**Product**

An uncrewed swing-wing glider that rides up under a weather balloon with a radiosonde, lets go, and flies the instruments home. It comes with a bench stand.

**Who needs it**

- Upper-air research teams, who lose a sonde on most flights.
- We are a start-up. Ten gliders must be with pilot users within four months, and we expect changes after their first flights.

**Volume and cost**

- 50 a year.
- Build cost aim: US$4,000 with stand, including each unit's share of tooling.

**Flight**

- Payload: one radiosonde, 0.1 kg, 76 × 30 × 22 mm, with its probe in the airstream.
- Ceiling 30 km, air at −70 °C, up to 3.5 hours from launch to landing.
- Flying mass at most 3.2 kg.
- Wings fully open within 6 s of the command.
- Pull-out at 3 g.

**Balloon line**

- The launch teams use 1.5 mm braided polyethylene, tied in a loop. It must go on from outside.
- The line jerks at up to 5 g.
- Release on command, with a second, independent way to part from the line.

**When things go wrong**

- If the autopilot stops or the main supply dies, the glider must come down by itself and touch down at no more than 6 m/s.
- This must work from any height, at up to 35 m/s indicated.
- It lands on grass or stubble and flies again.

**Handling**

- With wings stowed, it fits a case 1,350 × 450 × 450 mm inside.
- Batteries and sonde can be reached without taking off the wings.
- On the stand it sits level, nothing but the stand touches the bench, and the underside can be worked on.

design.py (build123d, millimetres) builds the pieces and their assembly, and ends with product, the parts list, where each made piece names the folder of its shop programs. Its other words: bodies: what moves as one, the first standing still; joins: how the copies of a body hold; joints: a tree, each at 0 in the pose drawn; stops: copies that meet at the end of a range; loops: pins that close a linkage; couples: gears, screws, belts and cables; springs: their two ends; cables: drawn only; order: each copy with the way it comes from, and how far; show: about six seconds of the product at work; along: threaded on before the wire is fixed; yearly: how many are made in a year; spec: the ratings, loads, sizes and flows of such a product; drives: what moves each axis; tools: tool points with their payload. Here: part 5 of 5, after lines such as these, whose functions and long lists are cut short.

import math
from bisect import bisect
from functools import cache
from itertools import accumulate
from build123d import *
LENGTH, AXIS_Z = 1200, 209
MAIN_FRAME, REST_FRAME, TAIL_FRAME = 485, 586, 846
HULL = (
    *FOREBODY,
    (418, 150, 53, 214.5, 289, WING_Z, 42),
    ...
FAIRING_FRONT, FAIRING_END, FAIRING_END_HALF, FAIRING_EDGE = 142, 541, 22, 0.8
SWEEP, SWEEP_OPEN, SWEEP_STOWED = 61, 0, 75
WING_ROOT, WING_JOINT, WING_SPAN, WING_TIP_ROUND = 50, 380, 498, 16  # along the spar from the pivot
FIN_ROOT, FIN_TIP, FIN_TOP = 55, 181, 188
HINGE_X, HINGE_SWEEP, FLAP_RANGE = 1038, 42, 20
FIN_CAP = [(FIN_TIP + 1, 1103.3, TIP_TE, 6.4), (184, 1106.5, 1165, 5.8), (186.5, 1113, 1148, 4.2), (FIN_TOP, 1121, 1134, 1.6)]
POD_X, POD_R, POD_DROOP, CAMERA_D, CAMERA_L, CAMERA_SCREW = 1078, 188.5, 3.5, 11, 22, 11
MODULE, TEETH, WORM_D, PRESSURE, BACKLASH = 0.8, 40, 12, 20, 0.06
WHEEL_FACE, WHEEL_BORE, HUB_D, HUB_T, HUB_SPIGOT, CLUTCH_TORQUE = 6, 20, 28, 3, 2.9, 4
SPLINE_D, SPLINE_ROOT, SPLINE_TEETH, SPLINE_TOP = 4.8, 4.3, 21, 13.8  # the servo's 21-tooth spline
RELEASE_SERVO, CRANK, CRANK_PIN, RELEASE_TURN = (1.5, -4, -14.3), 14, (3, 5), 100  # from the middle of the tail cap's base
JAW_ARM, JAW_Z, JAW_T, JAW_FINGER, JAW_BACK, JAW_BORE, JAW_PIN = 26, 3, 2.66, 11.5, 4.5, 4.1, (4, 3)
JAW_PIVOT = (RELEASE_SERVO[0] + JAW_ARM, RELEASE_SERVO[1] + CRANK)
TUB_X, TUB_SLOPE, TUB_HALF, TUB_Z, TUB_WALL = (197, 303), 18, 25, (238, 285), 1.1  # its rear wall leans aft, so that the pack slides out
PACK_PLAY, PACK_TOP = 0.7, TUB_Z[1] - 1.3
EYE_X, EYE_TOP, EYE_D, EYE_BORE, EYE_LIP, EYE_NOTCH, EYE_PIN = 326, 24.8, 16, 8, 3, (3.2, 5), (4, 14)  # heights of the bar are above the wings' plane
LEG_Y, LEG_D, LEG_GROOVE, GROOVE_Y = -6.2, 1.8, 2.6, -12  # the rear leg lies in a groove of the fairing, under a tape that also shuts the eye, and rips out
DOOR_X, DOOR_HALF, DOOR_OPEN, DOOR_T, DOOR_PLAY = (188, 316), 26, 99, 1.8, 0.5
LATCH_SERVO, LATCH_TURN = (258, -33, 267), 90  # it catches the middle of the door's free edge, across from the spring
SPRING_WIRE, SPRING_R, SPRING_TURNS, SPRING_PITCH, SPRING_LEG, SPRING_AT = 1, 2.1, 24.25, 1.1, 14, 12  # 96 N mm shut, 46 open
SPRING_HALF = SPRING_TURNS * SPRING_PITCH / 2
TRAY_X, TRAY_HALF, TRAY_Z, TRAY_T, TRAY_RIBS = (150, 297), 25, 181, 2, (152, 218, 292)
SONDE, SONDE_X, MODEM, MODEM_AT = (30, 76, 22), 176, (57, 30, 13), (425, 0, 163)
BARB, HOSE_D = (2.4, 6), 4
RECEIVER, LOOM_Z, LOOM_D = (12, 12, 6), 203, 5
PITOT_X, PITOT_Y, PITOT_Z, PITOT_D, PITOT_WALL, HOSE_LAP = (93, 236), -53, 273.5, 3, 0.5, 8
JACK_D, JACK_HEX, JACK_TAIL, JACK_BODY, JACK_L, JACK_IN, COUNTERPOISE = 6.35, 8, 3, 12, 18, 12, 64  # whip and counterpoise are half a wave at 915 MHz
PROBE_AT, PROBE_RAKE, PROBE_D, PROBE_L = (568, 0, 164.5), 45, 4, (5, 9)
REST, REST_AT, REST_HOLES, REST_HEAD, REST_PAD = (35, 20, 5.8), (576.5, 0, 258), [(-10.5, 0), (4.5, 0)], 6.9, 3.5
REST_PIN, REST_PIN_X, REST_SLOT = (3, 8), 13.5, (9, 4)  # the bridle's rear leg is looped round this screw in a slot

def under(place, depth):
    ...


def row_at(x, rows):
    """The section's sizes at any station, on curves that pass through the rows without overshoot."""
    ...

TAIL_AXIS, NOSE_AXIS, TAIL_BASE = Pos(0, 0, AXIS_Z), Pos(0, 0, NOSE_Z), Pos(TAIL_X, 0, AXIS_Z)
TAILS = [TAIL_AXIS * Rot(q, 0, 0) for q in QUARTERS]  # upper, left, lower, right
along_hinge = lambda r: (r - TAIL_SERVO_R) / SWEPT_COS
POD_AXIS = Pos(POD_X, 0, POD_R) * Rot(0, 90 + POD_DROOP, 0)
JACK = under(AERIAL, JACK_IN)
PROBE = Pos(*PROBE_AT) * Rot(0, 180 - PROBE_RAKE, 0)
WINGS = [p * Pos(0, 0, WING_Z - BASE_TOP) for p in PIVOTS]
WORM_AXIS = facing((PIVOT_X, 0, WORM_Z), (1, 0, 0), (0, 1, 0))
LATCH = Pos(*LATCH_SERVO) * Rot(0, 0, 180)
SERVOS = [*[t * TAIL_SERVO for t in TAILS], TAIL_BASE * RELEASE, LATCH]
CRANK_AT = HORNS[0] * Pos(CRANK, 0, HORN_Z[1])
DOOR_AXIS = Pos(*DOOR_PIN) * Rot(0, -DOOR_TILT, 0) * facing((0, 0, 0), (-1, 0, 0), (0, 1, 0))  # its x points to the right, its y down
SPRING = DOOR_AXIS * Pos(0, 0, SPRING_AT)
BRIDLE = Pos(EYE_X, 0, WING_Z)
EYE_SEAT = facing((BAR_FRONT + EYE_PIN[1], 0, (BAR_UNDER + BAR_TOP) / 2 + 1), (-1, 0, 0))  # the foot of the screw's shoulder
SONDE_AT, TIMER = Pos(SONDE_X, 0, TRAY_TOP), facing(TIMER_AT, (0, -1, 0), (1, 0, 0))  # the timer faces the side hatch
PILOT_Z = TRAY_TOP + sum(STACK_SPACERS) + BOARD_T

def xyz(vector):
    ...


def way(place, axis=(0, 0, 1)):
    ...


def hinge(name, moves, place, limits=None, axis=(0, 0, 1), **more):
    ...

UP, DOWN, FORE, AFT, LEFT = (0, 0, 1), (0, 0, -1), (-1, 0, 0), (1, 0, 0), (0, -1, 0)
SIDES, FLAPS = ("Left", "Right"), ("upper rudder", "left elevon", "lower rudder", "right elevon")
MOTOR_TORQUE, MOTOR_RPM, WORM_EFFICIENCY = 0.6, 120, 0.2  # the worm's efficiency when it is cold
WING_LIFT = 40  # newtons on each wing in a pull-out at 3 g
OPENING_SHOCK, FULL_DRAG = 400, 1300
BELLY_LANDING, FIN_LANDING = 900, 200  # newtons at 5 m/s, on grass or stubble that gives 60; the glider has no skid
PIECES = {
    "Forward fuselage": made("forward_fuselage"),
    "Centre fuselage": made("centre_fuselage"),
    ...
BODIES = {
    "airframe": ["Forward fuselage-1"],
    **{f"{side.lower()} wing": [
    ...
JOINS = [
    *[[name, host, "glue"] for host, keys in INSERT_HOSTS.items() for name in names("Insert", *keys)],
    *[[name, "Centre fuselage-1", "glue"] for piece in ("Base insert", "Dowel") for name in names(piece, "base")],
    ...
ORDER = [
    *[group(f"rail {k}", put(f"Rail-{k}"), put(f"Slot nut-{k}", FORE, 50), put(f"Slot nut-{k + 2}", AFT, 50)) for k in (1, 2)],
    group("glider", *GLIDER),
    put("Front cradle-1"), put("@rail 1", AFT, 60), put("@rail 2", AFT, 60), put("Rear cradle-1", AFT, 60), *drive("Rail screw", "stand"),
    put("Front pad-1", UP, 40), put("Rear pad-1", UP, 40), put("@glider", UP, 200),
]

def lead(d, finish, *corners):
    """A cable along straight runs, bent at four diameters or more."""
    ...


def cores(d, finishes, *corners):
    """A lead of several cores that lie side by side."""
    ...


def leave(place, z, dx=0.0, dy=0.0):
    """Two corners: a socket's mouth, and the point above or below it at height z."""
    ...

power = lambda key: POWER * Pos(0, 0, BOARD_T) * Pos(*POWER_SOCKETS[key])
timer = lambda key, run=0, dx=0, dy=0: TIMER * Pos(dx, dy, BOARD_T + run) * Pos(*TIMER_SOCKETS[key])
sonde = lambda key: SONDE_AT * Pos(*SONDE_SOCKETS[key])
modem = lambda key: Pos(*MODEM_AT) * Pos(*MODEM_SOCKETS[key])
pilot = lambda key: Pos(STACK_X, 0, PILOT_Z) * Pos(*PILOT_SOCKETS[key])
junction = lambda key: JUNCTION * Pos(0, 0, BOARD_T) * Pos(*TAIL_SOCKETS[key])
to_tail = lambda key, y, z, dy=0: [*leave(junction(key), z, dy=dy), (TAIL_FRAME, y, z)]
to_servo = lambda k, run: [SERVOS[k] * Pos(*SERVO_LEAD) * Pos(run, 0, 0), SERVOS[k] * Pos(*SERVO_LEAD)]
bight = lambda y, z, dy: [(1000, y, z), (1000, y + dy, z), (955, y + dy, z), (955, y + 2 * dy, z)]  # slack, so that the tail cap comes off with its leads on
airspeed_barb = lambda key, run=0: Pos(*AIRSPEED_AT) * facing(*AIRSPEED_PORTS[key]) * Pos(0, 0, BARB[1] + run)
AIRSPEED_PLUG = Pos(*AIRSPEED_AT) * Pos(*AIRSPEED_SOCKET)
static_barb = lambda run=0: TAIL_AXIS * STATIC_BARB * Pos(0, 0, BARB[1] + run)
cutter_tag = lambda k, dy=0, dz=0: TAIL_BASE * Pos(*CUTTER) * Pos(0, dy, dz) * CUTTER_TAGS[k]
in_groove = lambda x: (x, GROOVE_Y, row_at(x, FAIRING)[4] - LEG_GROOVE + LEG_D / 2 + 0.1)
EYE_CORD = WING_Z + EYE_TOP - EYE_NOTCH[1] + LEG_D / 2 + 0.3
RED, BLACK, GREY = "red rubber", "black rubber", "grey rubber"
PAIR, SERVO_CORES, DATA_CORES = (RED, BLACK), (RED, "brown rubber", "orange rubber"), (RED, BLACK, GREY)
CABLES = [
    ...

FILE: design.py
    *cores(0.8, DATA_CORES, AIRSPEED_PLUG, AIRSPEED_PLUG * Pos(0, 6, 0), *leave(AIRSPEED_PLUG * Pos(0, 6, 0), 250, dx=-20), (300, -8, 246), (282, -8, 230), *leave(pilot("airspeed"), 230)[::-1]),
    *cores(0.8, DATA_CORES, *leave(sonde("data"), 214), (225, -30, 212), pilot("sonde") * Pos(0, -11, 0), pilot("sonde")),
    # The leads to the modem and the probe are looped, so that their hatches can be taken down.
    *cores(0.9, DATA_CORES, pilot("modem"), (290, -4.5, PILOT_Z + 3.5), (320, -4.5, LOOM_Z - 1), (410, -4.5, LOOM_Z - 1), (410, -4.5, 186), (376, -8, 186), modem("data") * Pos(-20, 0, 0), modem("data")),
    lead(1.8, "copper", under(JACK, JACK_L), under(JACK, JACK_L + 5), under(JACK, JACK_L + 16) * Pos(0, -12, 0), (490, -12, 208), (418, -12, 206), (418, -12, 189), *leave(modem("aerial"), 189)[::-1]),  # coaxial
    lead(0.8, GREY, *leave(sonde("probe"), 221), (290, -34, 222), (345, -8, LOOM_Z - 1), (605, -8, LOOM_Z - 1), (605, -8, 184), under(PROBE, PROBE_L[0] + 22), under(PROBE, PROBE_L[0])),
    *cores(1, PAIR, timer("cutter"), timer("cutter", 6), (250, 36, 215), (300, 36, 215), (345, 8, LOOM_Z - 1), (680, 8, LOOM_Z - 1), *leave(junction("timer"), LOOM_Z - 1)[::-1]),
    lead(LOOM_D, BLACK, power("tail"), power("tail") * Pos(25, 0, 0), (350, 0, LOOM_Z), (645, 0, LOOM_Z), junction("loom") * Pos(-24, 0, 0), junction("loom")),  # the loom
    *[core for k, at in enumerate(((-5, 217), (-11, 212), (5, 200), (11, 209))) for core in cores(0.9, SERVO_CORES, *to_tail(k, *at), TAILS[k] * Pos(950, 0, 28), *to_servo(k, 4.5))],
    *cores(0.9, SERVO_CORES, *to_tail(4, -11, AXIS_Z - 4), (940, -18, AXIS_Z - 4), *bight(-18, AXIS_Z - 4, 7.5), (1090, -3, AXIS_Z - 4), (1125, -16, 186), *to_servo(4, 6)),
    # The camera's two contacts pass the fin one by one, and are pushed into their plug at the tail board.
    *cores(0.6, PAIR, *to_tail("camera", 0, 221), TAILS[0] * Pos(975, 3, 30.7), TAILS[0] * Pos(985, 0, 41.8), TAILS[0] * Pos(1023, 0, 84), TAILS[0] * Pos(POD_X + CAMERA_L + 10, 0, 168), TAILS[0] * POD_AXIS * Pos(0, 0, CAMERA_L + 10), TAILS[0] * POD_AXIS * Pos(0, 0, CAMERA_L)),
    lead(1, RED, *to_tail("cutter", 2, AXIS_Z + 6, 1), (940, -19, AXIS_Z + 4), *bight(-19, AXIS_Z + 4, 8.5), (1090, -2, AXIS_Z + 4), (1140, 14, AXIS_Z + 12), cutter_tag(1, dy=6), cutter_tag(1)),
    lead(1, BLACK, *to_tail("cutter", 2, AXIS_Z + 4, -1), (940, -19, AXIS_Z + 2), *bight(-19, AXIS_Z + 2, 8.5), (1090, -2, AXIS_Z + 2), (1140, 7, AXIS_Z + 13), cutter_tag(0, dz=16), cutter_tag(0)),
    # Silicone hoses, bore 2, pushed 6 to 8 onto tube and barbs; the pitot's has slack to lift the fairing
    lead(HOSE_D, "clear", (PITOT_X[1], PITOT_Y, PITOT_Z), (256, PITOT_Y, PITOT_Z), (298, -39, PITOT_Z), airspeed_barb("pitot", 16), airspeed_barb("pitot")),
    lead(HOSE_D, "clear", airspeed_barb("static"), airspeed_barb("static", 17), (EYE_X - 6, -17, LOOM_Z), (TAIL_FRAME, -17, LOOM_Z), static_barb(90), static_barb()),
    # The parachute's bridle: one leg to the bar, the other along the fairing to the wing rest.
    lead(LEG_D, "white fabric", (TUB_X[1] - 16, 0, PACK_TOP), (TUB_X[1] - 8, 0, TUB_Z[1] + 2), (TUB_X[1], 0, TUB_Z[1] + 2), (DOOR_X[1] - 6, 0, EYE_CORD), (EYE_X - 2, 0, EYE_CORD), BRIDLE * Pos(2.5, 0, EYE_SEAT.position.Z + EYE_PIN[0] / 2)),
    lead(LEG_D, "white fabric", (TUB_X[1] - 16, GROOVE_Y, PACK_TOP), (TUB_X[1] - 8, GROOVE_Y, TUB_Z[1] + 2), (DOOR_X[1] - 3, GROOVE_Y, EYE_CORD), *map(in_groove, range(DOOR_X[1] + 12, FAIRING_END + 4, 24)),
         Pos(*REST_AT) * Pos(REST_PIN_X - 6, LEG_Y, REST[2] + 2), Pos(*REST_AT) * Pos(REST_PIN_X, LEG_Y, REST[2] / 2 + REST_PIN[0] / 2)),
]

WING_RANGE, OPEN = [SWEEP - SWEEP_STOWED, SWEEP - SWEEP_OPEN], SWEEP - SWEEP_OPEN
servo_drive = lambda joint, k: {"joint": joint, "by": [f"Servo-{k}", f"Servo output-{k}"], "rated": 0.15, "peak": 0.4, "speed": 400}
flaps = lambda *angles: dict(zip(FLAPS, angles))

product = {
    "name": "Balloon-lifted swing-wing return glider on its stand",
    "yearly": 50,
    "pieces": PIECES,
    "bodies": BODIES,
    "joins": JOINS,
    "joints": [
        hinge("left sweep", "left wing", WINGS[0], WING_RANGE, DOWN),
        hinge("worm", "worm", WORM_AXIS),
        hinge("right sweep", "right wing", WINGS[1], WING_RANGE),
        *[hinge(flap, flap, under(place, -along_hinge(FIN_ROOT)), [-FLAP_RANGE, FLAP_RANGE]) for flap, place in zip(FLAPS, SERVOS)],
        hinge("release", "release horn", under(SERVOS[4], -SPLINE_TOP), [0, RELEASE_TURN], DOWN),
        hinge("jaw", "jaw", TAIL_BASE * Pos(*JAW_PIVOT, JAW_Z + JAW_T / 2)),
        hinge("latch", "latch horn", under(LATCH, -SPLINE_TOP), [0, LATCH_TURN]),
        hinge("door", "door", DOOR_AXIS, [0, DOOR_OPEN], after={"latch": LATCH_TURN}, holds_by=["Parachute door-1", "Servo horn-1"]),
    ],
    "loops": [{"between": ["jaw", "release horn"], "type": "slot", "at": xyz(under(CRANK_AT, -CRANK_PIN[1] / 2).position), "axis": list(UP), "along": list(AFT)}],
    "couples": [
        {"follows": "worm", "drive": "left sweep", "ratio": -TEETH, "between": ["Worm-1", "Worm wheel-1"]},
        {"follows": "right sweep", "drive": "worm", "ratio": -1 / TEETH, "between": ["Worm wheel-2", "Worm-1"]},
    ],
    "stops": [{"joint": "door", "at": DOOR_OPEN, "between": ["Parachute door-1", "Fairing-1"]}],
    "springs": [{"copy": "Door spring-1",
                 "from": ["airframe", xyz((SPRING * Pos(SPRING_R, SPRING_LEG, SPRING_HALF)).position)],
                 "to": ["door", xyz((SPRING * Pos(-SPRING_LEG, -SPRING_R, -SPRING_HALF)).position)]}],
    "drives": [
        # one motor turns both wings: each has half of what the worm gives
        {"joint": "left sweep", "by": ["Sweep motor-1", "Sweep motor shaft-1"], "rated": round(MOTOR_TORQUE * TEETH * WORM_EFFICIENCY / 2, 1), "peak": CLUTCH_TORQUE, "speed": 6 * MOTOR_RPM / TEETH, "brake": True},  # the self-locking worm
        *[servo_drive(joint, k) for k, joint in enumerate((*FLAPS, "release", "latch"), 1)],
    ],
    "tools": [{"on": "Sonde-1", "at": xyz(under(SONDE_AT, -SONDE[2] / 2).position), "payload_kg": 0.1}],
    "cables": CABLES,
    "order": ORDER,
    "show": [
        {"move": {"left sweep": WING_RANGE[0]}, "seconds": 0.8},
        {"move": {"release": RELEASE_TURN}, "seconds": 0.4},
        {"move": {"left sweep": OPEN}, "seconds": 4.2},
        {"move": flaps(FLAP_RANGE, FLAP_RANGE, -FLAP_RANGE, -FLAP_RANGE), "seconds": 0.3},
        {"move": flaps(-FLAP_RANGE, -FLAP_RANGE, FLAP_RANGE, FLAP_RANGE), "seconds": 0.4},
        {"move": flaps(0, 0, 0, 0), "seconds": 0.3},
        {"move": {"latch": LATCH_TURN}, "seconds": 0.3},
        {"move": {"door": DOOR_OPEN}, "seconds": 0.4},
    ],
    "spec": {
        "size": [LENGTH, None, None], "volts": 7.4,
        "hot": {"Line cutter-1": 300},  # for the last seconds of one burn, in an emergency only
        "grams": 3500,
        "loads": [
            *[{"on": f"{side} wing-1", "newtons": WING_LIFT, "way": list(UP), "at": xyz((wing * Pos(0.45 * WING_SPAN, 0, 0)).position)} for side, wing in zip(SIDES, WINGS)],
            {"on": "Bridle bar-1", "newtons": FULL_DRAG, "way": way(Rot(0, -30, 0), AFT), "at": xyz((BRIDLE * Pos(EYE_BORE / 2 + 1, 0, EYE_TOP - 1)).position)},
            {"on": "Wing rest-1", "newtons": OPENING_SHOCK, "way": list(UP), "at": xyz((Pos(*REST_AT) * Pos(REST_PIN_X, LEG_Y, REST[2] / 2)).position)},
            {"on": "Forward fuselage-1", "newtons": BELLY_LANDING, "way": list(UP), "at": xyz((TRAY_RIBS[1], 0, row_at(TRAY_RIBS[1], HULL)[1]))},
            {"on": "Fin-2", "newtons": FIN_LANDING, "way": list(UP), "at": [FIN_CAP[-1][1], 0, AXIS_Z - FIN_TOP]},
        ],
    },
}
